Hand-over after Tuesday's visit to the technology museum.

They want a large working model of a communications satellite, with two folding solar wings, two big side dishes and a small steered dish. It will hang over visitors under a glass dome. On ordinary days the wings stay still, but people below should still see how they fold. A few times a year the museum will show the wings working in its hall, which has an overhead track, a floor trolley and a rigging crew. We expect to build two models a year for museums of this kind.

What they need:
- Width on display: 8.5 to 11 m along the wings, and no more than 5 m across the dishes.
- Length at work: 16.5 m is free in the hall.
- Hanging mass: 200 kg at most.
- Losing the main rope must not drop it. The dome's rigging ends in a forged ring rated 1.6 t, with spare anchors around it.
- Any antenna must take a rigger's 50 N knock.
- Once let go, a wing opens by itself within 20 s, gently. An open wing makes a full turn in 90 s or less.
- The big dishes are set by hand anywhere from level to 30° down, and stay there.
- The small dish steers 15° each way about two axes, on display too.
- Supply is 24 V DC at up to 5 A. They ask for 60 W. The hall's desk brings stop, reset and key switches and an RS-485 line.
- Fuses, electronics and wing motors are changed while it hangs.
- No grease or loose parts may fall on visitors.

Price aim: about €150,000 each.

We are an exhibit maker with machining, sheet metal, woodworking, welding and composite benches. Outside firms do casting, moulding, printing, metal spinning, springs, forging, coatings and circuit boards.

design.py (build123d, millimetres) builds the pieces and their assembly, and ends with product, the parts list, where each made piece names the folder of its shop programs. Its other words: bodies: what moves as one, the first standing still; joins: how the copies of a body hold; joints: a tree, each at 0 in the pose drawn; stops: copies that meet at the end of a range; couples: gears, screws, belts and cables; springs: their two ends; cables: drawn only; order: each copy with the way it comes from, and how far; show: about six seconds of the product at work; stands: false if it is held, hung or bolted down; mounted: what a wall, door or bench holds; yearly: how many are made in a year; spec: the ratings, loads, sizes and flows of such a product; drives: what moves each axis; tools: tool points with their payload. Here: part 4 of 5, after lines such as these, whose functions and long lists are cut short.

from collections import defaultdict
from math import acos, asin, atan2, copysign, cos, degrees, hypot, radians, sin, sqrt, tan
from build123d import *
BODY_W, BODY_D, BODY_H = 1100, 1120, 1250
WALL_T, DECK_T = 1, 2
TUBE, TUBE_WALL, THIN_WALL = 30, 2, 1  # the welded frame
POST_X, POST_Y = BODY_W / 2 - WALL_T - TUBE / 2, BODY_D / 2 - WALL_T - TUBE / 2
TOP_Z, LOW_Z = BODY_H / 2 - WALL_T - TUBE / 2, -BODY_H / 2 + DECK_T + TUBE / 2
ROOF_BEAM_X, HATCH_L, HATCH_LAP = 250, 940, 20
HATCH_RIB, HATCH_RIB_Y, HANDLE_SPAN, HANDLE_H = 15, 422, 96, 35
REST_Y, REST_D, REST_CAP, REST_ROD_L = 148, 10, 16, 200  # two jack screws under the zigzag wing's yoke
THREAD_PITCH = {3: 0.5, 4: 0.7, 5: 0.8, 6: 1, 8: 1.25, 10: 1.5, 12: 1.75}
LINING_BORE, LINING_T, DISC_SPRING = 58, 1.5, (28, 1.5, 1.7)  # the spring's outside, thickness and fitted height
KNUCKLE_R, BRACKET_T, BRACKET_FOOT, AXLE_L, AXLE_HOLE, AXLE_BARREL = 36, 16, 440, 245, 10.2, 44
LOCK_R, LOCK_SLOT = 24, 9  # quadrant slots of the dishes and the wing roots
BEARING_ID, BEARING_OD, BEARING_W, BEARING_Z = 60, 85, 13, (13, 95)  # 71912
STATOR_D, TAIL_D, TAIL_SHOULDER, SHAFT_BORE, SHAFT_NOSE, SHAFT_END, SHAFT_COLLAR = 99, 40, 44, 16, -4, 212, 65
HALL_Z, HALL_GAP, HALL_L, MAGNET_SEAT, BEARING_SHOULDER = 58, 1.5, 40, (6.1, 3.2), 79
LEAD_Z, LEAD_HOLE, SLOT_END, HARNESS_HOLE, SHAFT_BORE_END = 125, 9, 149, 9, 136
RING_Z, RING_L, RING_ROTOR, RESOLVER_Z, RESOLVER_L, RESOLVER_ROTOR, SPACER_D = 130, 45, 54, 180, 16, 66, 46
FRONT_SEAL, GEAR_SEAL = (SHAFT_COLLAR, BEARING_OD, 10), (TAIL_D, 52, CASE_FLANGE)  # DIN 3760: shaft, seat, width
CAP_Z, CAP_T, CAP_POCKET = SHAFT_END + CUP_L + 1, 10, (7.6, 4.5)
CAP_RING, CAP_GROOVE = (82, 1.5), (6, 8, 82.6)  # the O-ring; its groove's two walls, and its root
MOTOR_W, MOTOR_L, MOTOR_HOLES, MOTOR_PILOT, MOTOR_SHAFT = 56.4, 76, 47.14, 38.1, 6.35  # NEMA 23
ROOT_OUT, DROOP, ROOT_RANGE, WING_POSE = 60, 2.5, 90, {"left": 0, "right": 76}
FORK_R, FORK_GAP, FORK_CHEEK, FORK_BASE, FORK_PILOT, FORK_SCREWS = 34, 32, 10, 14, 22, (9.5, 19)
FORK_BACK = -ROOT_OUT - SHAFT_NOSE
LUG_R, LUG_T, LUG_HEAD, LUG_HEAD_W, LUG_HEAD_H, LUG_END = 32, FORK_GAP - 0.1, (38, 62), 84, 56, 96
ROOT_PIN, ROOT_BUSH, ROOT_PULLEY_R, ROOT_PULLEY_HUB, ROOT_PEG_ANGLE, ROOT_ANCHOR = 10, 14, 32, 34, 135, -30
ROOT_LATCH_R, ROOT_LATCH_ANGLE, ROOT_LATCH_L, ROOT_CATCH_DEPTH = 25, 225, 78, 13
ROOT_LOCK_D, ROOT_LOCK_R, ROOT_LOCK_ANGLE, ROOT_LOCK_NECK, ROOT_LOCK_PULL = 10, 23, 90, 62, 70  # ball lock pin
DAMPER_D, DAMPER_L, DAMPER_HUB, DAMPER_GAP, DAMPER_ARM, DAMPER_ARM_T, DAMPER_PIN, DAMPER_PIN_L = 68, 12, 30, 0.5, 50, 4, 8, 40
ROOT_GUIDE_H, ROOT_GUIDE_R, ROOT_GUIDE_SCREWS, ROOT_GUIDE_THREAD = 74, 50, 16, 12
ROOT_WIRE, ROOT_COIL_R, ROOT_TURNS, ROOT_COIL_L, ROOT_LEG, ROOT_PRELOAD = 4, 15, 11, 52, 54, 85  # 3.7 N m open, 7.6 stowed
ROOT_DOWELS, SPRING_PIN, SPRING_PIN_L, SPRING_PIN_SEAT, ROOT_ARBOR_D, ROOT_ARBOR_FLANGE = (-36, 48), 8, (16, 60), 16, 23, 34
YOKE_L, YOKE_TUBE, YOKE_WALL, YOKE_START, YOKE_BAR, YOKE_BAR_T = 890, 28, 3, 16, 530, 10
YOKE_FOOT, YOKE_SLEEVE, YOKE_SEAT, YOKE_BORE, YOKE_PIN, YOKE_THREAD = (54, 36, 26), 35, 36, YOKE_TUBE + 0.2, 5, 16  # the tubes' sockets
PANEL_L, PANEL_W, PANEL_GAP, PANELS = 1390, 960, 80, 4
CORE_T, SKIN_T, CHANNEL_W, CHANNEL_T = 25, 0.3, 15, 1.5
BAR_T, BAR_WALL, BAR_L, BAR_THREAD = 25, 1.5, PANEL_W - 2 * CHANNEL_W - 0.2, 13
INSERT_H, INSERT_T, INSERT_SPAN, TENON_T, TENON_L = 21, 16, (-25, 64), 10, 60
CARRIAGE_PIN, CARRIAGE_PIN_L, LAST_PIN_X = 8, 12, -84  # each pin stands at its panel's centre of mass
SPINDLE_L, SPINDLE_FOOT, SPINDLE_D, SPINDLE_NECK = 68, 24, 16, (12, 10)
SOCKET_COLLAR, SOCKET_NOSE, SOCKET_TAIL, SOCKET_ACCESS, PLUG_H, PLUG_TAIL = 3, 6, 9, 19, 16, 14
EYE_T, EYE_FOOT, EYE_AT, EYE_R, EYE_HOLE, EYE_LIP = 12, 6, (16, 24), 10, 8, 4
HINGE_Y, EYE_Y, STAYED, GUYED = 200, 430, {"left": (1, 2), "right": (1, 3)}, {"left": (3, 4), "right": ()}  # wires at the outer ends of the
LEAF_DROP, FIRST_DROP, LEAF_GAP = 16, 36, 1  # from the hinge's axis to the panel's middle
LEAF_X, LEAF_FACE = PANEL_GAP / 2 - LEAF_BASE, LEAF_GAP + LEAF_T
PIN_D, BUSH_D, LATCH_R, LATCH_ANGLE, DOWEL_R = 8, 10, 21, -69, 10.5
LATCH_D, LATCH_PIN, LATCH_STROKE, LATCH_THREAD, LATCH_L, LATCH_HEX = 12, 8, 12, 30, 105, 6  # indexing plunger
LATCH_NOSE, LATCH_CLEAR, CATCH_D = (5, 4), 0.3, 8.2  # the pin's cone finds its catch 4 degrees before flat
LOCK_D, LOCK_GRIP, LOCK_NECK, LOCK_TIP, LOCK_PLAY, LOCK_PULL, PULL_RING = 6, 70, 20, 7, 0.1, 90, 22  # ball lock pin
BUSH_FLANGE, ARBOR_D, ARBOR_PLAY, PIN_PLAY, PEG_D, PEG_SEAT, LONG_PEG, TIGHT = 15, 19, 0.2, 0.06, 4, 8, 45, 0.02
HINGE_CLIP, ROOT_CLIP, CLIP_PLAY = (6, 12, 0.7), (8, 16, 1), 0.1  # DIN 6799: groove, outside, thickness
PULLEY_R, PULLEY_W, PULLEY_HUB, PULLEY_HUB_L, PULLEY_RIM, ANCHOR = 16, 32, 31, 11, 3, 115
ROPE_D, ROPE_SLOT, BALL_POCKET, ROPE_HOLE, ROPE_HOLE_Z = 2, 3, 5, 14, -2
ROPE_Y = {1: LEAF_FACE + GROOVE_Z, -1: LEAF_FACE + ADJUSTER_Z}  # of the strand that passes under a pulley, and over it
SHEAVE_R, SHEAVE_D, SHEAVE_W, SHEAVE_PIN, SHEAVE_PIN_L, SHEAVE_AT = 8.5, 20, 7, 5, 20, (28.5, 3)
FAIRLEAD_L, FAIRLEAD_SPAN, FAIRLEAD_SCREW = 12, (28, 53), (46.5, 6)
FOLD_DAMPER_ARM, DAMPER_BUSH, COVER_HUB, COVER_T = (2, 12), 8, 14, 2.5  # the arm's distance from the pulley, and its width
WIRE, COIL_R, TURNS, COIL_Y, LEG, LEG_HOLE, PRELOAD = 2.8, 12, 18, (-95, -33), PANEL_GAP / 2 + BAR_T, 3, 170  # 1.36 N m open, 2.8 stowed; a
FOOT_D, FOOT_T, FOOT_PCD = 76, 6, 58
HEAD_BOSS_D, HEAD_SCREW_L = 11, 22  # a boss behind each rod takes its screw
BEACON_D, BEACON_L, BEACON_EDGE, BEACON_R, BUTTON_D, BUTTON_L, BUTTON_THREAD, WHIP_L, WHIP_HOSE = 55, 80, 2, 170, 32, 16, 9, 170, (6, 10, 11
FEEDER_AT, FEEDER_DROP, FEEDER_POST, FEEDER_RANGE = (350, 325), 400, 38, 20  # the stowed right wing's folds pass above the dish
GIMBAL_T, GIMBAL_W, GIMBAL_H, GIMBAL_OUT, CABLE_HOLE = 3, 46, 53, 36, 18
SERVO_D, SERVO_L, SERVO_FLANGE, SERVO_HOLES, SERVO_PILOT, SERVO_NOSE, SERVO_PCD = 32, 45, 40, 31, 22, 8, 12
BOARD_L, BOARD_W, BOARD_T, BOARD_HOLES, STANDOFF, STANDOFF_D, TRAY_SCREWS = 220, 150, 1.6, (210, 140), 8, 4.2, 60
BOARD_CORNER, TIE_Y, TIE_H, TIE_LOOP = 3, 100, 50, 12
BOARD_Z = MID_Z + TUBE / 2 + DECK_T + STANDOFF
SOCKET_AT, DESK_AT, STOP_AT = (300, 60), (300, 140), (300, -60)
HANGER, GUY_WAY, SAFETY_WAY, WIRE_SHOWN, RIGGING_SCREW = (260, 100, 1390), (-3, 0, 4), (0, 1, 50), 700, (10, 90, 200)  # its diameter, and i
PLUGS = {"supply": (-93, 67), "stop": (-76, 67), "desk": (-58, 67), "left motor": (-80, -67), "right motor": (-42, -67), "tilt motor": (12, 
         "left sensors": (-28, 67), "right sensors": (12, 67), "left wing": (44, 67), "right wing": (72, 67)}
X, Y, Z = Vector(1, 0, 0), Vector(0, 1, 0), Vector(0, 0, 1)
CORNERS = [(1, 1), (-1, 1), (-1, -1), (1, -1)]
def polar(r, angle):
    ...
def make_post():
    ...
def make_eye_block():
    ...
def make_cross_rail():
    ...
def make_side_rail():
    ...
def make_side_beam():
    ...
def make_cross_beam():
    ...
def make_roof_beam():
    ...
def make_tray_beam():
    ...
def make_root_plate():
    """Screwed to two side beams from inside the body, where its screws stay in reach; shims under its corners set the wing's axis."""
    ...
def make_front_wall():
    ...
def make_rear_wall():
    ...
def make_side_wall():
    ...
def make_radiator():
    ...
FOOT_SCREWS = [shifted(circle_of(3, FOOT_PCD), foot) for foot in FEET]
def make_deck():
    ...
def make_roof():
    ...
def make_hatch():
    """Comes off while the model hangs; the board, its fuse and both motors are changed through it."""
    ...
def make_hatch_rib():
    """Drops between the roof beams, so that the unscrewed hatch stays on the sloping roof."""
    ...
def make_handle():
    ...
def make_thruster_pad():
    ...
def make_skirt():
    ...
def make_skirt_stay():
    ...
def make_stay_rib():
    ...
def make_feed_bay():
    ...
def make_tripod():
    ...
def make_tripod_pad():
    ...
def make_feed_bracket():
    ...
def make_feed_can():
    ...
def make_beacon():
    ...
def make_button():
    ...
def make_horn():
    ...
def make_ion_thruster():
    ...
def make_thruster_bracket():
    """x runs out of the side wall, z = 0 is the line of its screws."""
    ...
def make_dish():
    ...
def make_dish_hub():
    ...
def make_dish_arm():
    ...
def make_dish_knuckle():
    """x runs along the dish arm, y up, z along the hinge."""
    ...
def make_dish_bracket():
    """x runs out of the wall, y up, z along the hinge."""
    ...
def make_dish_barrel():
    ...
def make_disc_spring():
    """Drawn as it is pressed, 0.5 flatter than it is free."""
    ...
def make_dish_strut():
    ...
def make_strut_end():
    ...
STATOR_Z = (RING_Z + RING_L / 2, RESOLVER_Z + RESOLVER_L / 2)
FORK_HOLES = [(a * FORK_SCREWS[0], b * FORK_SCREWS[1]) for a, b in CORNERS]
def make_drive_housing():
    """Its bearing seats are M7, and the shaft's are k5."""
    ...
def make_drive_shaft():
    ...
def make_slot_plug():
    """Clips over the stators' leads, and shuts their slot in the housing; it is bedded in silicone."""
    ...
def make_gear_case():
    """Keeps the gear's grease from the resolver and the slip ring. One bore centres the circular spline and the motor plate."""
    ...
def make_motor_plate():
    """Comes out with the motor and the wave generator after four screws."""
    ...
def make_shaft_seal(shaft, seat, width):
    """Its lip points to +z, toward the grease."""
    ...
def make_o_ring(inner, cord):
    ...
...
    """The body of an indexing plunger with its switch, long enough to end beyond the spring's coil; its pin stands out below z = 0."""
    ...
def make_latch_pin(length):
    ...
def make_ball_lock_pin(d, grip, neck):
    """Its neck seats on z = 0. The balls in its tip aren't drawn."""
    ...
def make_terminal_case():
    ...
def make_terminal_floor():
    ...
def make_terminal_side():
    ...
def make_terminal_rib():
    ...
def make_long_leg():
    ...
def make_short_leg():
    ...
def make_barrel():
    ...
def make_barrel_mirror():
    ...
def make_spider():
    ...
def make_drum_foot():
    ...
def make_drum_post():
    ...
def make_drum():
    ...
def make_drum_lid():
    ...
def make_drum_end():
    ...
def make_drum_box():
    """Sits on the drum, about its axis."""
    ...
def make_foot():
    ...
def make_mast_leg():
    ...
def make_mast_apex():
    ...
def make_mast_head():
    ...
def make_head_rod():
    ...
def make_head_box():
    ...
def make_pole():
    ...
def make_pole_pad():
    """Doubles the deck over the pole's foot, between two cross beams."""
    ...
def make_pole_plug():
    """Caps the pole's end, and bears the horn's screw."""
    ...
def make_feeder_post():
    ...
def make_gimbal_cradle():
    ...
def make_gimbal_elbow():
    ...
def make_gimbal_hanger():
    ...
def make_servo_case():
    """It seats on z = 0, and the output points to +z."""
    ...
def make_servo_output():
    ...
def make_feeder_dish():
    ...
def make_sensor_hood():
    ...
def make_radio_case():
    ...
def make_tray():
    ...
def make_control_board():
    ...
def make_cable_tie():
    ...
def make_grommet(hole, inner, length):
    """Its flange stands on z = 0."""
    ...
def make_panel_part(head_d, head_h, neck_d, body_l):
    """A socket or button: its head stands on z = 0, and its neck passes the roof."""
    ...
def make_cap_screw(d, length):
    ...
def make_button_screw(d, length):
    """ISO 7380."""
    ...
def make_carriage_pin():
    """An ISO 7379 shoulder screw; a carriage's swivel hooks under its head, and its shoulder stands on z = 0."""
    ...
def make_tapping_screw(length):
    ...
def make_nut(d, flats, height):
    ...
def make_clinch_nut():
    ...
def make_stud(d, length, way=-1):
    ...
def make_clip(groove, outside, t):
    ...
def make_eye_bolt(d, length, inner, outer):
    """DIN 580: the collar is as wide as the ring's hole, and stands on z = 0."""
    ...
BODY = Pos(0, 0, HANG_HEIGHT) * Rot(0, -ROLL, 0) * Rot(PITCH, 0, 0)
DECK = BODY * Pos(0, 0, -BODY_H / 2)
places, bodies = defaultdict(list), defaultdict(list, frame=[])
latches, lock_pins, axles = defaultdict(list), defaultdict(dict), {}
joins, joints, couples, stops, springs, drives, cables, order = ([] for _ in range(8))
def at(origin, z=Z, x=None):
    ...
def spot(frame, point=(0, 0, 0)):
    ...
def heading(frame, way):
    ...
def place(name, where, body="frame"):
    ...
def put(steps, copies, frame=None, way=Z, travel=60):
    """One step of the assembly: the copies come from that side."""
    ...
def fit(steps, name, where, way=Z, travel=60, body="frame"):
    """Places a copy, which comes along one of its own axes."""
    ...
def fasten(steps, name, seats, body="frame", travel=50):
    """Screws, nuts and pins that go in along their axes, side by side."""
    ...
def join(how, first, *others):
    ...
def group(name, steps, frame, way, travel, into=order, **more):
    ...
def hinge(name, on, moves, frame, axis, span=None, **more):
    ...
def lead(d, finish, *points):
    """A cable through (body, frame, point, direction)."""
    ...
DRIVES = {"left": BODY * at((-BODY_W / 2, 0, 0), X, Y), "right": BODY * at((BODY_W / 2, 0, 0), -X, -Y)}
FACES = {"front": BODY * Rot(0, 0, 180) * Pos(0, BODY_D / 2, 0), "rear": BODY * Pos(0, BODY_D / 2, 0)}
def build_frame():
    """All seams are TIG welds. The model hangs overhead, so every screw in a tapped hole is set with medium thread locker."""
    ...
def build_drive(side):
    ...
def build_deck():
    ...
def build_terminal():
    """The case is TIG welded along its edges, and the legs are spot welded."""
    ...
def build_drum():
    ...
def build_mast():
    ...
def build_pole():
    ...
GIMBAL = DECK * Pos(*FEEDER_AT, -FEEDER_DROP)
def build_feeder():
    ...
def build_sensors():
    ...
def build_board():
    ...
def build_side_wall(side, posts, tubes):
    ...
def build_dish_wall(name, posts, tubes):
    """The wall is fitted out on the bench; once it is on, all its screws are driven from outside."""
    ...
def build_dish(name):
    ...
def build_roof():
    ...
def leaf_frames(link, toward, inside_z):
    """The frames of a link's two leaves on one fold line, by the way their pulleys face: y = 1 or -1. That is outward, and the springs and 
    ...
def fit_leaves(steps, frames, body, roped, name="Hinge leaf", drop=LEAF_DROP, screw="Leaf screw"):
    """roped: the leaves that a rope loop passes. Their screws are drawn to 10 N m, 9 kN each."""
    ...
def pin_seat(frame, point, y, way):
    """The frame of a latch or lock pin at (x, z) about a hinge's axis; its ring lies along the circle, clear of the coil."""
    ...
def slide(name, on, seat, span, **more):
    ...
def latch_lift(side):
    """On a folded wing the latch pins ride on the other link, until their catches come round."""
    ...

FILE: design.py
def fit_latch(side, kind, body, holder, seat):
    """Its own spring drops the pin into the one catch, as the wing comes open. For folding it is pulled by its ring, and turned to rest."""
    name, lift = f"{side} latch {len(latches[side]) + 1}", latch_lift(side)
    latch, pin = put(order, [place(kind, seat, body), place(f"{kind} pin", seat * Pos(0, 0, lift), name)], seat, Z, 70)
    join("glue", holder, latch)  # thread locker, once the nose is set clear of the other link
    span = [-lift, round(LATCH_STROKE - lift, 2)]
    slide(name, body, seat, span, holds_by=[pin, latch])
    stops.extend({"joint": name, "at": end, "between": [pin, latch]} for end in span)
    latches[side].append(name)
    return pin


def fit_lock_pin(side, kind, body, seat, pull):
    """Bears the wing on display. Once the carriages have taken the load off it, it is pulled out by its ring."""
    name = f"{side} lock {len(lock_pins[side]) + 1}"
    slide(name, body, seat, [0, pull], loose=True)
    lock_pins[side][name] = pull
    return fit(order, kind, seat, Z, pull, name)


def fit_rests(side):
    """On display, the zigzag wing's yoke leans on two jack screws. They are wound into the body before the wing is stowed."""
    wound_in = {}
    for n, k in enumerate((-1, 1), 1):
        name, seat = f"{side} rest {n}", DRIVES[side] * at((k * REST_Y, LOW_Z, -REST_OUT), -Z)
        screw = fit(order, "Rest rod", seat * Pos(0, 0, BUTTON_THREAD - 2), Z, 50, name)
        join("glue", screw, fit(order, "Yoke rest", seat, Z, 20, name))  # thread locker
        wound_in[name] = 360 * int(REST_OUT / THREAD_PITCH[6])
        joints.append({"name": name, "type": "screw", "on": "frame", "moves": name, "at": spot(seat), "axis": heading(seat, -Z), "pitch": THREAD_PITCH[6], "range": [0, wound_in[name]]})
    return wound_in


def fit_adjuster(pulley, pitch_r, anchor, body):
    fit(order, "Rope adjuster", pulley * adjuster_seat(pitch_r, anchor), Z, 20, body)


def plug_seat(middle, k):
    """On a panel's inner (-1) or outer (1) bar; the plug's lead leaves toward the panel's y."""
    return middle * at((k * PANEL_L / 2, 0, 0), X * k, -Z * k)


def build_bar(middle, e, k, body, tip, into):
    """A panel's inner (-1) or outer (1) bar, with what is potted into it. Gives the bar and its socket."""
    face, steps, socket = middle * at((k * PANEL_L / 2, 0, 0), -Y * e, -X * k), [], None
    bar = put(steps, place("Tip bar" if tip else "End bar", face * Pos(BAR_T / 2, 0, 0), body))
    if tip:
        join("glue", bar, fit(steps, "Bar tenon", face * Pos(BAR_WALL, 0, -TENON_HOLE), -Z, PANEL_W / 2 + 20, body))
    else:
        socket = fit(steps, "Harness socket", plug_seat(middle, k), Z, 20, body)
        fit(steps, "Sensor nut", face * at((BAR_WALL, 0, 0), X), Z, 30, body)
        for hand, name in ((1, "Right insert"), (-1, "Left insert")):
            join("glue", bar, fit(steps, name, face * Pos(BAR_WALL, 0, hand * HINGE_Y), Z * hand, PANEL_W / 3, body))
    for hand in (-1, 1):
        join("glue", bar, fit(steps, "Bar tenon", face * at((BAR_WALL, 0, hand * (PANEL_W / 2 - CHANNEL_T)), -Z * hand, X), -Z, TENON_L, body))
    group(bar, steps, middle, X * k, 30, into)
    return bar, socket


def build_panel(middle, e, body, eyes, last):
    """The frame is screwed together and the panel's own wires are laid to its sockets; then all is bonded with epoxy, under vacuum."""
    steps, frame_steps, edges = [], [], []
    bars, sockets = zip(*(build_bar(middle, e, k, body, last and k > 0, frame_steps) for k in (-1, 1)))
    for k in (-1, 1):
        edge, own, pin = middle * at((0, k * PANEL_W / 2, 0), X, Z * k), [], LAST_PIN_X * last
        edges.append(put(own, place("Last channel" if last else "Edge channel", edge, body)))
        fit(own, "Carriage pin", edge * at((0, 0, pin), -Y), Z, 20, body)
        fit(own, "Nut M6", edge * at((0, CHANNEL_T, pin), Y), Z, 20, body)
        group(edges[-1], own, edge, -Y, 30, frame_steps)
        fasten(frame_steps, "Edge screw", [edge * at((0, 0, z), -Y) for z in EDGE_SCREWS], body, 20)
    back = put(steps, place("Back skin", middle * Pos(0, 0, CORE_T / 2), body))
    group(f"{body} frame", frame_steps, middle, -Z, 30, steps)
    cores = put(steps, [place(name, middle * Pos(0, k * sum(span) / 2, -CORE_T / 2), body) for name, span in CORES.items() for k in (-1, 1)], middle, -Z, 30)
    front = fit(steps, "Front skin", middle * Pos(0, 0, -CORE_T / 2 - SKIN_T), -Z, 30, body)
    for skin in (back, front):
        join("glue", skin, *bars, *edges, *cores)
    for bar in bars:
        join("glue", bar, *cores)
    join("glue", front, *fasten(steps, "Cell field", [middle * at((x, y, -CORE_T / 2 - SKIN_T), -Z, X) for x, y in FIELDS], body, 10))
    for k, socket in zip((-1, 1), filter(None, sockets)):
        join("press", socket, fit(steps, "Harness plug", plug_seat(middle, k) * Pos(0, 0, SOCKET_COLLAR), Z, 15, body))
    if last:
        for name, z, travel in (("Tip spindle", 0, 20), ("Wide washer", SPINDLE_L, 20), ("Screw M6x80", SPINDLE_L + 1.6, 90)):
            fit(steps, name, plug_seat(middle, 1) * Pos(0, 0, z), Z, travel, body)
    if eyes:
        put(steps, [place("Stay eye", middle * at((PANEL_L / 2, k * EYE_Y + EYE_T / 2, 0), -Y, X), body) for k in (-1, 1)], middle, X, 20)
        fasten(steps, "Eye screw", [middle * at((PANEL_L / 2 + EYE_FOOT, k * EYE_Y, 0), X) for k in (-1, 1)], body, 30)
    return steps


def build_root(side):
    """Fork, yoke and root hinge. Gives the frames of the fork, the yoke and its leaves, and the leaves."""
    shaft, body = f"{side} shaft", f"{side} yoke"
    root = DRIVES[side] * at((0, 0, -ROOT_OUT), Y, -Z)
    yoke, steps = root * Rot(0, DROOP + WING_POSE[side], 0), []
    fork = fit(order, "Root fork", root, X, 30, shaft)
    fasten(order, "Screw M6x25", [root * at((FORK_BACK + FORK_BASE, y, z), X) for y, z in FORK_HOLES], shaft, 110)
    lug = put(steps, place("Root lug", yoke, body))
    for k in (-1, 1):  # anodised one by one, and then bonded with epoxy in a jig
        seat = yoke * Location(tube_start(k))
        tube = fit(steps, "Yoke tube", seat, Z, 50, body)
        socket = fit(steps, "Yoke socket", seat * at((0, 0, YOKE_TUBE_L + YOKE_FOOT[2]), -Z, -X), -Z, 50, body)
        for holder, (z, way) in zip((lug, socket), YOKE_PINS):
            join("glue", holder, tube, fit(steps, "Yoke pin", seat * at(Z * z - way * YOKE_SLEEVE / 2, way), Z, 45, body))
    put(steps, place("Yoke bar", yoke * at((YOKE_END + YOKE_BAR_T, 0, 0), Y, -X), body), yoke, X)
    for k in (-1, 1):
        fit(steps, "Carriage pin", yoke * at((YOKE_END + YOKE_BAR_T / 2, k * YOKE_BAR / 2, 0), Y * k), Z, 20, body)
    join("press", lug, fit(steps, "Root bush", yoke * at((0, 0.5 - FORK_GAP / 2, 0), Y), Z, 40, body))
    join("press", lug, fit(steps, "Long spring pin", yoke * at((ROOT_DOWELS[1], SPRING_PIN_SEAT - LUG_HEAD_W / 2, ROOT_DOWEL_Z), -Y), Z, 20, body))
    join("press", lug, fit(steps, "Damper pin", yoke * at((DAMPER_ARM, LUG_HEAD_W / 2 - SPRING_PIN_SEAT, 0), Y), Z, 20, body))
    frames = leaf_frames(yoke * Pos(YOKE_L, 0, LEAF_DROP), -1, 1)
    leaves = fit_leaves(steps, frames, body, [1], screw="Screw M6x35")
    behind = frames[1] * Pos(PANEL_GAP / 2 + YOKE_BAR_T, 0, -LEAF_DROP)
    fit(steps, "Fairlead", behind, Z, 40, body)
    fasten(steps, "Screw M4x20", [behind * at((FAIRLEAD_L, -FAIRLEAD_SCREW[0], FAIRLEAD_SCREW[1]), X)], body)
    group(body, steps, yoke, X, 100)
    join("press", fork, fit(order, "Short spring pin", root * at((ROOT_DOWELS[0], 8 - FORK_Y, ROOT_DOWEL_Z), -Y), Z, 20, shaft))
    stop = fit(order, "Stop screw", yoke * at((LOCK_R, -FORK_Y, 0), -Y), Z, 40, body)
    join("glue", lug, stop)  # thread locker
    fit_latch(side, "Root latch", shaft, fork, pin_seat(root, ROOT_LATCH, -LUG_T / 2 - LATCH_CLEAR, -Y))
    spring = fit(order, "Root spring" if side == "left" else "Wound root spring", root * at((0, ROOT_COIL_Y, 0), -Y, Z), Z, 120, shaft)
    springs.append({"copy": spring, "from": [shaft, spot(root, (-ROOT_LEG, ROOT_COIL_Y, ROOT_COIL_R))], "to": [body, spot(yoke, (ROOT_LEG, ROOT_COIL_Y - ROOT_COIL_L, ROOT_COIL_R))]})
    fit(order, "Root arbor", root * at((0, -FORK_Y, 0), -Y), Z, 120, shaft)
    join("press", fork, *fasten(order, "Long peg", [root * at((x, FORK_Y - PEG_SEAT, z), Y) for x, z in ROOT_PEGS], shaft, 20))
    pulley = root * at((0, FORK_Y, 0), Y, (ROOT_PEGS[0][0], 0, ROOT_PEGS[0][1]))
    fit(order, "Root pulley", pulley, Z, 50, shaft)
    fit_adjuster(pulley, ROOT_PULLEY_R, ROOT_ANCHOR, shaft)
    fit(order, "Root guide", yoke, Y, 40, body)
    put(order, [place("Damper hub", pulley * Pos(0, 0, PULLEY_W), shaft), place("Damper", yoke * at((0, FORK_Y + PULLEY_W, 0), Y, X), body)], root, Y, 30)
    fasten(order, "Screw M4x30", [yoke * at((DAMPER_ARM, LUG_HEAD_W / 2 + ROOT_GUIDE_T + DAMPER_ARM_T, k * ROOT_GUIDE_SCREWS), Y) for k in (-1, 1)], body)
    pin = root * at((0, -FORK_Y - ROOT_ARBOR_L - 0.05, 0), Y, Z)
    fit(order, "Root pin", pin, Z, ROOT_GRIP + 10, shaft)
    put(order, [place("Root clip", pin * Pos(0, 0, z), shaft) for z in (-1.05, ROOT_GRIP + 0.05)], pin, -X, 15)
    lock = fit_lock_pin(side, "Root lock pin", shaft, pin_seat(root, FORK_LOCK, -FORK_Y, -Y), ROOT_LOCK_PULL)
    span = [-WING_POSE[side], ROOT_RANGE - WING_POSE[side]]
    hinge(f"{side} root", shaft, body, root, Y, span, holds_by=[lock, lug])
    stops.extend({"joint": f"{side} root", "at": end, "between": [stop, fork]} for end in span)
    return root, yoke, frames, leaves


def build_hinge(side, near, far, spring, roped, damped):
    """Pulley, latch and pins of one hinge. near and far: (body, frame, leaf) on the pulley's and the spring's side.
    Each fold has a damper of its own, so that the ropes don't have to hold its springs back."""
    (body, frame, leaf), (other, other_frame, other_leaf) = near, far
    fit_latch(side, "Latch", other, other_leaf, pin_seat(other_frame, LATCH_AT, LATCH_CLEAR - LEAF_GAP, Y))
    join("press", leaf, *fasten(order, "Long peg" if damped else "Peg", [frame * at((x, LEAF_FACE - PEG_SEAT, z), Y) for x, z in LEAF_PEGS], body, 20))
    pulley = frame * at((0, LEAF_FACE, 0), Y, Z)
    fit(order, "Hinge pulley", pulley, Z, 60, body)
    if damped:
        case = other_frame * at((0, -LEAF_FACE - PULLEY_W, 0), -Y, FOLD_DAMPER_PIN)
        _, damper = put(order, [place("Fold damper hub", pulley * Pos(0, 0, PULLEY_W), body), place("Fold damper", case, other)], pulley, Z, 30)
        join("press", fit(order, "Damper bush", case * Pos(FOLD_DAMPER_PIN.length, 0, FOLD_DAMPER_ARM[0]), Z, 25, other), damper, axles[other_leaf])
    else:
        fit(order, "Pulley cover", pulley * Pos(0, 0, PULLEY_W), Z, 30, body)
    fit(order, "Hinge arbor", frame * at((0, -LEAF_FACE, 0), -Y), Z, ARBOR_L + 5, body)
    pin = frame * at((0, -LEAF_FACE - ARBOR_L - 0.05, 0), Y, -Z)
    fit(order, "Hinge pin", pin, Z, HINGE_GRIP + 10, body)
    put(order, [place("Hinge clip", pin * Pos(0, 0, z), body) for z in (-0.75, HINGE_GRIP + 0.05)], pin, -X, 12)
    if roped:
        fit_adjuster(pulley, PULLEY_R, ANCHOR, body)
    if WING_POSE[side]:  # it bears 3.3 kN, and is pulled toward the wing's edge, so that no hand is among the springs
        seat = LEAF_FACE + PULLEY_W + (DAMPER_L - DAMPER_GAP if damped else COVER_T)
        fit_lock_pin(side, "Lock pin", body, pin_seat(frame, LOCK_AT, seat, Y), LOCK_PULL)
    springs.append({"copy": spring, "from": [body, spot(frame, (LEG, COIL_Y[0], -COIL_R))], "to": [other, spot(other_frame, (LEG, -COIL_Y[1], -COIL_R))]})


def latched(side, state):
    return {name: round((0 if state else LATCH_STROKE) - latch_lift(side), 2) for name in latches[side]}


def build_wing(side):
    """Each pulley is pinned to one link, and its rope loop runs through the next to the link beyond."""
    rests = fit_rests(side) if WING_POSE[side] else {}
    root, yoke, frames, leaves = build_root(side)
    last, line, drive, fold_angle = f"{side} yoke", yoke * Pos(YOKE_L, 0, LEAF_DROP), f"{side} root", 2 * WING_POSE[side]
    middles = []
    for n in range(1, PANELS + 1):
        body, e, drop = f"{side} panel {n}", 1 if n % 2 else -1, FIRST_DROP if n == 1 else LEAF_DROP
        link = line * Rot(0, -e * fold_angle, 0)
        middle = link * Pos((PANEL_L + PANEL_GAP) / 2, 0, -e * drop)
        next_line = middle * Pos((PANEL_L + PANEL_GAP) / 2, 0, -e * LEAF_DROP)
        steps = build_panel(middle, e, body, n in STAYED[side] + GUYED[side], n == PANELS)
        inner_frames, outer_frames = leaf_frames(link, 1, e), leaf_frames(next_line, -1, -e)
        inner = fit_leaves(steps, inner_frames, body, [-e] if n < PANELS else [], "First leaf" if n == 1 else "Hinge leaf", drop)
        outer = fit_leaves(steps, outer_frames, body, [-e]) if n < PANELS else {}
        sides = {e: ((body, inner_frames[e], inner[e]), (last, frames[e], leaves[e])), -e: ((last, frames[-e], leaves[-e]), (body, inner_frames[-e], inner[-e]))}
        coils = {s: place("Hinge spring" if side == "left" else "Wound hinge spring", near[1] * at((0, COIL_Y[0], 0), Y, -Z), near[0]) for s, (near, far) in sides.items()}
        put(order, list(coils.values()), line, X, 60)
        swing = {"turn": {"at": spot(line), "axis": heading(line, Y * e), "angle": fold_angle}} if fold_angle else {}
        group(body, steps, line, X, 100, **swing)
        for s in sides:
            build_hinge(side, *sides[s], coils[s], s == e or n < PANELS, s == e)
        name = f"{side} fold {n}"
        hinge(name, last, body, line, -Y * e, [-fold_angle, 2 * ROOT_RANGE - fold_angle])
        stops.append({"joint": name, "at": -fold_angle, "between": [leaves[1], inner[1]]})
        couples.append({"follows": name, "drive": drive, "ratio": ROOT_PULLEY_R / PULLEY_R if n == 1 else 1, "cable": True})
        middles.append((body, middle, link, next_line, e, drop))
        last, line, drive, frames, leaves = body, next_line, name, outer_frames, outer
    by_name = {joint["name"]: joint for joint in joints}
    if WING_POSE[side]:  # the switches in its nine latches let a wing turn only when all have dropped in
        for name in (f"{side} turn", *latches[side]):
            by_name[name]["after"] = {f"{side} root": -WING_POSE[side]}
    by_name[f"{side} root"]["after"] = rests or latched(side, False)
    return root, yoke, middles


posts, tubes = build_frame()
for side in DRIVES:
    build_drive(side)
build_deck()
for build in (build_terminal, build_drum, build_mast, build_pole, build_feeder, build_sensors, build_board):
    build()
for side in DRIVES:
    build_side_wall(side, posts, tubes)
for name in FACES:
    build_dish_wall(name, posts, tubes)
    build_dish(name)
lifting_eyes = build_roof()
wings = {side: build_wing(side) for side in DRIVES}


def arc(body, frame, y, centre, radius, start, span, sense):
    """Points of a rope round a centre in a frame's x-z plane."""
    count = 1 + int(span / 50)
    angles = [start + sense * span * k / count for k in range(count + 1)]
    return [(body, frame, (centre[0] + polar(radius, a)[0], y, centre[1] + polar(radius, a)[1]), (polar(sense, a + 90)[0], 0, polar(sense, a + 90)[1])) for a in angles]


def wrap(body, carrier, frame, y, radius, anchor, leave, sense, adjusted):
    """A strand from its ball, in the pocket or the adjuster of one link's pulley, round that until it leaves; angles in the carrier's x-z plane."""
    first, *rest = arc(carrier, frame, y, (0, 0), radius, anchor, (sense * (leave - anchor)) % 360, sense)
    point, way = Vector(first[2]), Vector(first[3])
    return [*[(body, frame, point - way * (pulley_lug(radius)[2] + 8), way)] * adjusted, (body, frame, point, way), *rest]


def backward(points):
    return [(body, frame, p, -Vector(way)) for body, frame, p, way in points[::-1]]


def rope_end(side, other, carrier, frame, drop, sense):
    """From under (sense 1) or over (-1) the pulley of the other link, round its sheave, and into the carrier's bar."""
    centre, y, way, z, round_sheave = (SHEAVE_AT[0], SHEAVE_AT[1] - drop), -ROPE_Y[sense], 0, -PULLEY_R, []
    if sense in guided(drop):
        way, z = degrees(atan2(centre[1], centre[0]) - asin((SHEAVE_R - sense * PULLEY_R) / hypot(*centre))), centre[1] - SHEAVE_R
        round_sheave = arc(carrier, frame, y, centre, SHEAVE_R, way - 90, -way, 1)
    return [*wrap(other, carrier, frame, y, PULLEY_R, 90 + ANCHOR - 2 * WING_POSE[side], way - 90 * sense, sense, sense < 0),
            *round_sheave, (carrier, frame, (PANEL_GAP / 2 + YOKE_BAR_T, y, z), X)]


LINK = (BODY * Pos(*HANGER)).position  # the hall's master link, EN 1677-4, 1.6 t, under the dome's rope; it is listed with the frame


def wire_rope(d, body, start, other, end):
    lead(d, "stainless steel", (body, Location(), start, end - start), (other, Location(), end, end - start))


def lay_ropes(side):
    """7 x 19 stainless rope that breaks at 2.2 kN, bought made up with a swaged ball of 4.8 at each end, which passes every duct and guide.
    Its adjuster sets it to 60 N. It only keeps the folds in step, and never bears a wing."""
    root, yoke, links = wings[side]
    names = [f"{side} yoke"] + [link[0] for link in links]
    bend, way = ROOT_GUIDE_R + ROPE_D / 2, Vector(*polar(1, ROPE_ANGLE))
    shoe = Vector(bend * way.Y, bend * (1 - way.X))
    for sense in (-1, 1):
        y = ROOT_ROPE_Y[sense]
        start = wrap(f"{side} shaft", names[0], yoke, y, ROOT_PULLEY_R, ROOT_PEG_ANGLE - ROOT_ANCHOR + DROOP + WING_POSE[side], -90 * sense, sense, sense > 0)
        guide = Vector(DAMPER_ARM, y, -sense * ROOT_PULLEY_R)
        start += [(names[0], yoke, guide, X), (names[0], yoke, guide + shoe, way)]
        end = rope_end(side, names[1], names[0], leaf_frames(yoke * Pos(YOKE_L, 0, LEAF_DROP), -1, 1)[1], LEAF_DROP, sense)
        end.append((*end[-1][:2], Vector(end[-1][2]) + shoe, way))
        lead(ROPE_D, "stainless steel", *start, *backward(end))
        for n, (body, middle, link, next_line, e, drop) in enumerate(links[:-1], 1):
            start = rope_end(side, names[n - 1], body, leaf_frames(link, 1, e)[-e], drop, sense)
            end = rope_end(side, names[n + 1], body, leaf_frames(next_line, -1, -e)[-e], LEAF_DROP, -sense)
            lead(ROPE_D, "stainless steel", *start, *backward(end))


def lay_harness(side):
    """The sixteen fields are in series between two rings of the slip ring, and the nine latches' switches between two more.
    The harness has four cores, and parts at a plug on each side of each fold, save on the yoke; each panel's switch is wired into the plug beside it."""
    root, yoke, links = wings[side]
    shaft, arm, drive, cord, wire = f"{side} shaft", f"{side} yoke", DRIVES[side], (4, "white plastic"), (2, "white plastic")
    along, beside = Vector(*polar(1, YOKE_ANGLE)), Vector(LUG_HEAD[1], YOKE_START - YOKE_TUBE / 2 - 2.5, 0)

    def from_ring(d):
        return [(shaft, drive, (d, TAIL_D / 2 + 4, RING_Z), -Z), (shaft, drive, (d, TAIL_D / 2 - 4, LEAD_Z), -Y), (shaft, drive, (d, 0, LEAD_Z - 14), -Z), (shaft, drive, (d, 0, SHAFT_NOSE - 4), -Z)]

    def tail(n, k):
        return links[n][0], plug_seat(links[n][1], k), (0, PLUG_TAIL, SOCKET_COLLAR + PLUG_H - 5), Y

    def into_panel(n):
        """A slack loop across the fold's axis, to the panel's inner plug."""
        body, _, link, _, e, _ = links[n]
        return [(body, link * Rot(0, e * WING_POSE[side], 0), (0, 50, 0), X), *backward([tail(n, -1)])]

    def socket(n, k, d, z=0):
        return *links[n][:2], (k * (PANEL_L / 2 - SOCKET_TAIL), d, z), X

    def switch(body, frame):
        """Out of the head of a fold's latch, and along its bar."""
        head = Vector(LATCH_AT[0], LATCH_L - 4, LATCH_AT[1])
        return [(body, frame, head + X * 7, X), (body, frame, head + Vector(20, 14, 0), Y)]

    def tab(n, k):
        return *links[n][:2], (*FIELD_TABS[k], -CORE_T / 2 - SKIN_T), Z if k % 2 else -Z

    # Its plug is wired on after the lead has passed the shaft.
    lead(*cord, *from_ring(-1.8), (shaft, root, (-LUG_R - 4, 0, 18), Z), (arm, root * Rot(0, WING_POSE[side] / 2 - 25, 0), (0, 0, LUG_R + 5), X), (arm, yoke, (0, 0, LUG_R + 4), X),
         (arm, yoke, (LUG_HEAD[1], YOKE_START - 12, LUG_HEAD_H / 2 + 4), along), (arm, yoke, beside + along * 160, along), (arm, yoke, beside + along * (YOKE_TUBE_L - 70), along),
         (arm, yoke, (YOKE_END - 24, 120, 8), -Y), (arm, yoke, (YOKE_END + YOKE_BAR_T / 2, 70, CORE_T / 2 + 4), (1, -1, 0)), *into_panel(0))
    lead(3, "black rubber", *switch(arm, leaf_frames(yoke * Pos(YOKE_L, 0, LEAF_DROP), -1, 1)[1]), (arm, yoke, (YOKE_END + YOKE_BAR_T + 6, 62, CORE_T / 2 + 2), (0, -1, 1)))
    x, z = polar(ROOT_LATCH_R + 7, ROOT_LATCH_ANGLE)  # the root latch's switch
    lead(3, "black rubber", *from_ring(2.2), (shaft, root, (-LUG_R - 5, 0, -20), -Z), (shaft, root, (-LUG_R - 10, -20, -FORK_R - 10), -Y),
         (shaft, root, (-LUG_R, -ROOT_LATCH_L - 4, -FORK_R - 6), (1, -1, 1)), (shaft, root, (x, -LUG_T / 2 - ROOT_LATCH_L + 3, z), (1, 0, 1)))
    last = len(FIELD_TABS) - 1
    for n, (body, middle, link, next_line, e, drop) in enumerate(links):
        ends = [(leaf_frames(link, 1, e)[-e], drop), (leaf_frames(next_line, -1, -e)[-e], LEAF_DROP)]
        for frame, depth in ends[:1 + (n + 1 < PANELS)]:
            lead(3, "black rubber", *switch(body, frame), (body, frame, (PANEL_GAP / 2 - SOCKET_COLLAR - 5, HINGE_Y - 5.5, -depth), Y))
        lead(*wire, socket(n, -1, -1.5), (body, middle, (BAR_T - PANEL_L / 2, -1.5, -1), X), tab(n, 0))
        for k in range(1, last, 2):
            lead(*wire, tab(n, k), (*links[n][:2], ((FIELD_TABS[k][0] + FIELD_TABS[k + 1][0]) / 2, 0, -4), X), tab(n, k + 1))
        if n + 1 < PANELS:
            lead(*wire, tab(n, last), (body, middle, (PANEL_L / 2 - BAR_T, -1.5, -1), X), socket(n, 1, -1.5))
            lead(*wire, socket(n, -1, 1.5), socket(n, 1, 1.5))
            lead(3, "black rubber", socket(n, -1, 0, 2.5), socket(n, 1, 0, 2.5))
            lead(*cord, tail(n, 1), *into_panel(n + 1))
        else:
            lead(*wire, socket(n, -1, 1.5), (*links[n][:2], (FIELD_TABS[last][0] - 20, 1.5, 0), X), *backward([tab(n, last)]))

def lay_stays(side):
    """On display, stays lead to the hanger, and guys from the long wing's last two panels to the dome; they take up 60 N, which levels the model."""
    for n, (body, middle, *_) in enumerate(wings[side][2], 1):
        for k in (-1, 1):
            hole = (middle * Pos(PANEL_L / 2 + EYE_AT[0], k * EYE_Y, EYE_AT[1])).position
            way = (LINK - hole if n in STAYED[side] else Vector(GUY_WAY)).normalized()
            eye, across = hole + way * 4 * EYE_R, Vector(heading(middle, Y))
            loop = ((eye, -way - across / 2), *((hole + across * s * (EYE_T / 2 + 1), across) for s in (-1, 1)), (eye, way - across / 2))
            lead(2, "stainless steel", *((body, Location(), p, toward) for p, toward in loop))  # the rope's swaged loop; its thimble isn't drawn
            if n in STAYED[side]:
                wire_rope(2, body, eye, "frame", LINK)
                if WING_POSE[side]:
                    wire_rope(RIGGING_SCREW[0], body, hole + way * RIGGING_SCREW[1], body, hole + way * RIGGING_SCREW[2])
            if n in GUYED[side]:
                wire_rope(2, body, eye, body, eye + way * WIRE_SHOWN)  # only its start is drawn


def plug(name, offset=0):
    """From a plug of the board, up and through its tie."""
    x, y = PLUGS[name]
    tied = [("frame", BODY, (x + 0.6 * offset, copysign(TIE_Y + s, y), BOARD_Z - STANDOFF + TIE_H), Y * y) for s in (-4, 4)]
    return [("frame", BODY, (x + 6 + offset, y, BOARD_Z + BOARD_T + 6), Z), *tied]


def lay_body():
    top, black = BODY_H / 2, "black rubber"
    lead(6, black, *plug("supply"), ("frame", BODY, (*SOCKET_AT, top - 120), Z), ("frame", BODY, (*SOCKET_AT, top - 22), Z))
    lead(4, black, *plug("stop"), ("frame", BODY, (*STOP_AT, top - 120), Z), ("frame", BODY, (*STOP_AT, top - 40), Z))
    lead(6, black, *plug("desk"), ("frame", BODY, (*DESK_AT, top - 120), Z), ("frame", BODY, (*DESK_AT, top - 22), Z))
    lead(2, "stainless steel", ("frame", BODY, (0, HATCH_RIB_Y, top - HATCH_RIB), -Z), ("frame", BODY, (-120, 300, top - 250), -X),
         ("frame", BODY, (-ROOF_BEAM_X, 200, TOP_Z - TUBE / 2), Z))  # the hatch's tether, looped round its rib and a roof beam
    for side, drive in DRIVES.items():
        k = 1 if side == "left" else -1  # the drive's x is the body's y on the left
        lead(5, black, *plug(f"{side} motor"), ("frame", drive, (-k * 90, 30, CAP_Z + 70), -Y), ("frame", drive, (-k * MOTOR_W / 2, 0, CAP_Z + 52), X * k))
        for name, offset, d, x, z, sense in (("wing", 0, 4, STATOR_D / 2, STATOR_Z[0], 1), ("sensors", 0, 4, STATOR_D / 2, STATOR_Z[1], 1),
                                             *(("sensors", 6 * s, 3, BEARING_ID / 2 + HALL_GAP + HALL_L + 6, HALL_Z, s) for s in (-1, 1))):
            over = [("frame", drive, (k * 110, 150, z + 60), -X * k), ("frame", drive, (-k * 60, 150, z + 20), -X * k)] if sense != k else []
            lead(d, black, *plug(f"{side} {name}", offset), *over, ("frame", drive, (sense * 125, 45, z), -Y), ("frame", drive, (sense * (x + 16), 0, z), -X * sense), ("frame", drive, (sense * x, 0, z), -X * sense))
    for axis, dy in (("tilt", -3), ("lean", 3)):
        down = [("frame", BODY, (120, -110 + dy, -120), -Z), ("frame", DECK, (FEEDER_AT[0], FEEDER_AT[1] + dy, 110), -Z), ("frame", GIMBAL, (0, dy, GIMBAL_H - 5), -Z)]
        if axis == "tilt":
            end = [("frame", GIMBAL, (-15, -24, 36), (-1, -1, 0)), ("frame", GIMBAL, (-62, -34, 30), -X), ("frame", GIMBAL, (-74, -6, 30), (0, 1, -1)), ("frame", GIMBAL, (-70, 0, SERVO_D / 2), -Z)]
        else:
            end = [("frame", GIMBAL, (12, 0, 36), (1, 0, -1)), ("feeder elbow", GIMBAL, (0, -4, SERVO_D / 2), -Z)]
        lead(3, black, *plug(f"{axis} motor"), *down, *end)
    for a, b in CORNERS:  # the bridle
        wire_rope(4, "frame", (BODY * Pos(a * POST_X, b * POST_Y, top + 45)).position, "frame", LINK)
    wire_rope(6, "frame", LINK, "frame", LINK + Z * WIRE_SHOWN)  # to the dome; only its start is drawn
    # A safety rope of the same size is shackled to the same link, and set taut to an anchor of its own: bridle and stays keep their pull if the first lets go
    wire_rope(6, "frame", LINK, "frame", LINK + Vector(SAFETY_WAY).normalized() * WIRE_SHOWN)


for side in DRIVES:
    lay_ropes(side)
    lay_harness(side)
    lay_stays(side)
lay_body()


def copies(name, piece):
    return [where * piece for where in places[name]]


if __name__ == "__main__":
    assembly = Compound(children=[
        *copies("Post", make_post()),  # Post
        *copies("Eye block", make_eye_block()),  # Eye block
        *copies("Side rail", make_side_rail()),  # Side rail
        *copies("Side beam", make_side_beam()),  # Side beam
        *copies("Clinch nut", make_clinch_nut()),  # Clinch nut
        *copies("Cross rail", make_cross_rail()),  # Cross rail
        *copies("Root plate", make_root_plate()),  # Root plate
        *copies("Screw M6x20", make_cap_screw(6, 20)),  # Screw M6x20
        *copies("Cross beam", make_cross_beam()),  # Cross beam
        *copies("Tray beam", make_tray_beam()),  # Tray beam
        *copies("Roof beam", make_roof_beam()),  # Roof beam
        *copies("Drive housing", make_drive_housing()),  # Drive housing
        *copies("Bearing inner", make_ring(BEARING_ID, 68, BEARING_W)),  # Bearing inner
        *copies("Bearing outer", make_bearing_outer()),  # Bearing outer
        *copies("Drive shaft", make_drive_shaft()),  # Drive shaft
        *copies("Magnet", make_stud(6, 3, 1)),  # Magnet
        *copies("Lock nut", make_lock_nut()),  # Lock nut
        *copies("Slip ring rotor", make_ring(TAIL_D, RING_ROTOR, RING_L)),  # Slip ring rotor
        *copies("Slip ring stator", make_slip_ring_stator()),  # Slip ring stator
        *copies("Rotor spacer", make_rotor_spacer()),  # Rotor spacer
        *copies("Resolver rotor", make_ring(TAIL_D, RESOLVER_ROTOR, RESOLVER_L)),  # Resolver rotor
        *copies("Resolver stator", make_ring(RESOLVER_ROTOR + 0.6, STATOR_D - 0.06, RESOLVER_L)),  # Resolver stator
        *copies("Set screw", make_stud(5, 10)),  # Set screw
        *copies("Hall sensor", make_hall_sensor()),  # Hall sensor
        *copies("Sensor nut", make_nut(8, 13, 4)),  # Sensor nut
        *copies("Slot plug", make_slot_plug()),  # Slot plug
        *copies("Front seal", make_shaft_seal(*FRONT_SEAL)),  # Front seal
        *copies("Gear case", make_gear_case()),  # Gear case
        *copies("Gear seal", make_shaft_seal(*GEAR_SEAL)),  # Gear seal
        *copies("Flexspline", make_flexspline()),  # Flexspline
        *copies("Screw M6x12", make_cap_screw(6, 12)),  # Screw M6x12
        *copies("Motor plate", make_motor_plate()),  # Motor plate
        *copies("O-ring", make_o_ring(*CAP_RING)),  # O-ring
        *copies("Motor", make_motor_case()),  # Motor
        *copies("Motor rotor", make_motor_rotor()),  # Motor rotor
        *copies("Screw M4x12", make_cap_screw(4, 12)),  # Screw M4x12
        *copies("Wave generator", make_wave_generator()),  # Wave generator
        *copies("Circular spline", make_circular_spline()),  # Circular spline
        *copies("Screw M4x16", make_cap_screw(4, 16)),  # Screw M4x16
        *copies("Screw M4x20", make_cap_screw(4, 20)),  # Screw M4x20
        *copies("Screw M6x16", make_cap_screw(6, 16)),  # Screw M6x16
        *copies("Deck", make_deck()),  # Deck
        *copies("Skirt", make_skirt()),  # Skirt
        *copies("Skirt stay", make_skirt_stay()),  # Skirt stay
        *copies("Stay rib", make_stay_rib()),  # Stay rib
        *copies("Tapping screw", make_tapping_screw(13)),  # Tapping screw
        *copies("Long tapping screw", make_tapping_screw(HEAD_SCREW_L)),  # Long tapping screw
        *copies("Nut M6", make_nut(6, 10, 7)),  # Nut M6
        *copies("Terminal case", make_terminal_case()),  # Terminal case
        *copies("Long leg", make_long_leg()),  # Long leg
        *copies("Short leg", make_short_leg()),  # Short leg
        *copies("Barrel", make_barrel()),  # Barrel
        *copies("Terminal floor", make_terminal_floor()),  # Terminal floor
        *copies("Terminal side", make_terminal_side()),  # Terminal side
        *copies("Terminal rib", make_terminal_rib()),  # Terminal rib
        *copies("Barrel mirror", make_barrel_mirror()),  # Barrel mirror
        *copies("Spider", make_spider()),  # Spider
        *copies("Button", make_button()),  # Button
        *copies("Screw M6x8", make_cap_screw(6, 8)),  # Screw M6x8
        *copies("Drum foot", make_drum_foot()),  # Drum foot
        *copies("Drum post", make_drum_post()),  # Drum post
        *copies("Drum lid", make_drum_lid()),  # Drum lid
        *copies("Drum", make_drum()),  # Drum
        *copies("Drum end", make_drum_end()),  # Drum end
        *copies("Drum box", make_drum_box()),  # Drum box
        *copies("Mast apex", make_mast_apex()),  # Mast apex
        *copies("Mast leg", make_mast_leg()),  # Mast leg
        *copies("Foot", make_foot()),  # Foot
        *copies("Mast head", make_mast_head()),  # Mast head
        *copies("Head rod", make_head_rod()),  # Head rod
        *copies("Head box", make_head_box()),  # Head box
        *copies("Stud", make_stud(6, 20)),  # Stud
        *copies("Beacon", make_beacon()),  # Beacon
        *copies("Whip", make_stud(6, WHIP_L)),  # Whip
        *copies("Whip hose", make_ring(*WHIP_HOSE)),  # Whip hose
        *copies("Pole", make_pole()),  # Pole
        *copies("Pole plug", make_pole_plug()),  # Pole plug
        *copies("Horn", make_horn()),  # Horn
        *copies("Screw M6x40", make_cap_screw(6, 40)),  # Screw M6x40
        *copies("Pole pad", make_pole_pad()),  # Pole pad
        *copies("Feeder post", make_feeder_post()),  # Feeder post
        *copies("Gimbal cradle", make_gimbal_cradle()),  # Gimbal cradle
        *copies("Grommet", make_grommet(CABLE_HOLE, 14, DECK_T + FOOT_T)),  # Grommet
        *copies("Servo", make_servo_case()),  # Servo
        *copies("Servo output", make_servo_output()),  # Servo output
        *copies("Screw M3x8", make_cap_screw(3, 8)),  # Screw M3x8
        *copies("Gimbal elbow", make_gimbal_elbow()),  # Gimbal elbow
        *copies("Gimbal hanger", make_gimbal_hanger()),  # Gimbal hanger
        *copies("Feeder dish", make_feeder_dish()),  # Feeder dish
        *copies("Wide washer", make_ring(6.4, 18, 1.6)),  # Wide washer
        *copies("Sensor hood", make_sensor_hood()),  # Sensor hood
        *copies("Feed can", make_feed_can()),  # Feed can
        *copies("Radio case", make_radio_case()),  # Radio case
        *copies("Tray", make_tray()),  # Tray
        *copies("Standoff", make_ring(3, STANDOFF_D, STANDOFF + DECK_T)),  # Standoff
        *copies("Cable tie", make_cable_tie()),  # Cable tie
        *copies("Control board", make_control_board()),  # Control board
        *copies("Screw M3x6", make_cap_screw(3, 6)),  # Screw M3x6
        *copies("Side wall", make_side_wall()),  # Side wall
        *copies("Radiator", make_radiator()),  # Radiator
        *copies("Hook bracket", make_hook_bracket()),  # Hook bracket
        *copies("Hook", make_hook()),  # Hook
        *copies("Nylon washer", make_ring(6.4, 12, 1.6)),  # Nylon washer
        *copies("Wave washer", make_ring(6.4, 12, 0.5)),  # Wave washer
        *copies("Thruster bracket", make_thruster_bracket()),  # Thruster bracket
        *copies("Ion thruster", make_ion_thruster()),  # Ion thruster
        *copies("Screw M6x25", make_cap_screw(6, 25)),  # Screw M6x25
        *copies("Front wall", make_front_wall()),  # Front wall
        *copies("Tripod", make_tripod()),  # Tripod
        *copies("Tripod pad", make_tripod_pad()),  # Tripod pad
        *copies("Feed bracket", make_feed_bracket()),  # Feed bracket
        *copies("Dish bracket", make_dish_bracket()),  # Dish bracket
        *copies("Dish strut", make_dish_strut()),  # Dish strut
        *copies("Strut end", make_strut_end()),  # Strut end
        *copies("Dish", make_dish()),  # Dish
        *copies("Dish hub", make_dish_hub()),  # Dish hub
        *copies("Dish washer", make_ring(6.4, 18, 1.6)),  # Dish washer
        *copies("Dish screw", make_button_screw(6, 12)),  # Dish screw
        *copies("Dish arm", make_dish_arm()),  # Dish arm
        *copies("Dish knuckle", make_dish_knuckle()),  # Dish knuckle
        *copies("Friction lining", make_ring(LINING_BORE, 2 * KNUCKLE_R, LINING_T)),  # Friction lining
        *copies("Dish barrel", make_dish_barrel()),  # Dish barrel
        *copies("Dish axle", make_stud(10, AXLE_L)),  # Dish axle
        *copies("Disc spring", make_disc_spring()),  # Disc spring
        *copies("Nut M10", make_nut(10, 16, 11.4)),  # Nut M10
        *copies("Washer M8", make_ring(8.4, 16, 1.6)),  # Washer M8
        *copies("Screw M8x30", make_cap_screw(8, 30)),  # Screw M8x30
        *copies("Rear wall", make_rear_wall()),  # Rear wall
        *copies("Feed bay", make_feed_bay()),  # Feed bay
        *copies("Roof", make_roof()),  # Roof
        *copies("Thruster pad", make_thruster_pad()),  # Thruster pad
        *copies("Corner thruster", make_horn()),  # Corner thruster
        *copies("Socket", make_panel_part(26, 14, 16, 22)),  # Socket
        *copies("Desk socket", make_panel_part(26, 14, 16, 22)),  # Desk socket
        *copies("Socket nut", make_nut(16, 20, 4)),  # Socket nut
        *copies("Stop button", make_panel_part(40, 32, 22, 40)),  # Stop button
        *copies("Button nut", make_nut(22, 28, 5)),  # Button nut
        *copies("Hatch", make_hatch()),  # Hatch
        *copies("Hatch rib", make_hatch_rib()),  # Hatch rib
        *copies("Handle", make_handle()),  # Handle
        *copies("Lifting eye", make_eye_bolt(10, 17, 25, 45)),  # Lifting eye
        *copies("Rest rod", make_stud(6, REST_ROD_L)),  # Rest rod
        *copies("Yoke rest", make_yoke_rest()),  # Yoke rest
        *copies("Root fork", make_root_fork()),  # Root fork
        *copies("Root lug", make_root_lug()),  # Root lug
        *copies("Yoke tube", make_yoke_tube()),  # Yoke tube
        *copies("Yoke socket", make_yoke_socket()),  # Yoke socket
        *copies("Yoke pin", make_stud(YOKE_PIN, YOKE_SLEEVE, 1)),  # Yoke pin
        *copies("Yoke bar", make_yoke_bar()),  # Yoke bar
        *copies("Fairlead", make_fairlead()),  # Fairlead
        *copies("Screw M6x35", make_cap_screw(6, 35)),  # Screw M6x35
        *copies("Carriage pin", make_carriage_pin()),  # Carriage pin
        *copies("Damper pin", make_stud(DAMPER_PIN, DAMPER_PIN_L, 1)),  # Damper pin
        *copies("Root guide", make_root_guide()),  # Root guide
        *copies("Screw M4x30", make_cap_screw(4, 30)),  # Screw M4x30
        *copies("Root bush", make_root_bush()),  # Root bush
        *copies("Long spring pin", make_stud(SPRING_PIN, SPRING_PIN_L[1], 1)),  # Long spring pin
        *copies("Hinge leaf", make_hinge_leaf()),  # Hinge leaf
        *copies("Hinge bush", make_hinge_bush()),  # Hinge bush
        *copies("Leaf screw", make_cap_screw(6, 25)),  # Leaf screw
        *copies("Rope guide", make_rope_guide()),  # Rope guide
        *copies("First guide", make_first_guide()),  # First guide
        *copies("Sheave", make_sheave()),  # Sheave
        *copies("Sheave axle", make_stud(SHEAVE_PIN, SHEAVE_PIN_L, 1)),  # Sheave axle
        *copies("Short spring pin", make_stud(SPRING_PIN, SPRING_PIN_L[0], 1)),  # Short spring pin
        *copies("Stop screw", make_stud(8, 25)),  # Stop screw
        *copies("Root latch", make_latch(ROOT_LATCH_L)),  # Root latch
        *copies("Root latch pin", make_latch_pin(ROOT_LATCH_L)),  # Root latch pin
        *copies("Latch", make_latch(LATCH_L)),  # Latch
        *copies("Latch pin", make_latch_pin(LATCH_L)),  # Latch pin
        *copies("Root spring", make_root_spring()),  # Root spring
        *copies("Root arbor", make_root_arbor()),  # Root arbor
        *copies("Long peg", make_stud(PEG_D, LONG_PEG, 1)),  # Long peg
        *copies("Peg", make_stud(PEG_D, 2 * PEG_SEAT, 1)),  # Peg
        *copies("Root pulley", make_root_pulley()),  # Root pulley
        *copies("Rope adjuster", make_rope_adjuster()),  # Rope adjuster
        *copies("Damper hub", make_damper_hub(ROOT_PIN)),  # Damper hub
        *copies("Damper", make_damper()),  # Damper
        *copies("Root pin", make_root_pin()),  # Root pin
        *copies("Root clip", make_clip(*ROOT_CLIP)),  # Root clip
        *copies("Root lock pin", make_ball_lock_pin(ROOT_LOCK_D, 2 * FORK_Y, ROOT_LOCK_NECK)),  # Root lock pin
        *copies("Screw M4x8", make_cap_screw(4, 8)),  # Screw M4x8
        *copies("Back skin", make_back_skin()),  # Back skin
        *copies("End bar", make_end_bar()),  # End bar
        *copies("Tip bar", make_tip_bar()),  # Tip bar
        *copies("Right insert", make_right_insert()),  # Right insert
        *copies("Left insert", make_left_insert()),  # Left insert
        *copies("Bar tenon", make_bar_tenon()),  # Bar tenon
        *copies("Tip spindle", make_tip_spindle()),  # Tip spindle
        *copies("Screw M6x80", make_cap_screw(6, 80)),  # Screw M6x80
        *copies("Edge channel", make_edge_channel()),  # Edge channel
        *copies("Last channel", make_last_channel()),  # Last channel
        *copies("Edge screw", make_button_screw(4, 12)),  # Edge screw
        *copies("Harness socket", make_harness_socket()),  # Harness socket
        *copies("Harness plug", make_harness_plug()),  # Harness plug
        *copies("Core", make_core(*CORES["Core"])),  # Core
        *copies("Outer core", make_core(*CORES["Outer core"])),  # Outer core
        *copies("Front skin", make_front_skin()),  # Front skin
        *copies("Cell field", make_cell_field()),  # Cell field
        *copies("First leaf", make_first_leaf()),  # First leaf
        *copies("Hinge spring", make_hinge_spring()),  # Hinge spring
        *copies("Hinge pulley", make_hinge_pulley()),  # Hinge pulley
        *copies("Pulley cover", make_pulley_cover()),  # Pulley cover
        *copies("Fold damper hub", make_damper_hub(PIN_D)),  # Fold damper hub
        *copies("Fold damper", make_fold_damper()),  # Fold damper
        *copies("Damper bush", make_sleeve(SHEAVE_PIN - 0.2, DAMPER_BUSH + 0.2, DAMPER_ARM_T)),  # Damper bush
        *copies("Hinge arbor", make_hinge_arbor()),  # Hinge arbor
        *copies("Hinge pin", make_hinge_pin()),  # Hinge pin
        *copies("Hinge clip", make_clip(*HINGE_CLIP)),  # Hinge clip
        *copies("Lock pin", make_ball_lock_pin(LOCK_D, LOCK_GRIP, LOCK_NECK)),  # Lock pin
        *copies("Stay eye", make_stay_eye()),  # Stay eye
        *copies("Eye screw", make_button_screw(6, 20)),  # Eye screw
        *copies("Wound root spring", make_wound_root_spring()),  # Wound root spring
        *copies("Wound hinge spring", make_wound_hinge_spring()),  # Wound hinge spring
    ])
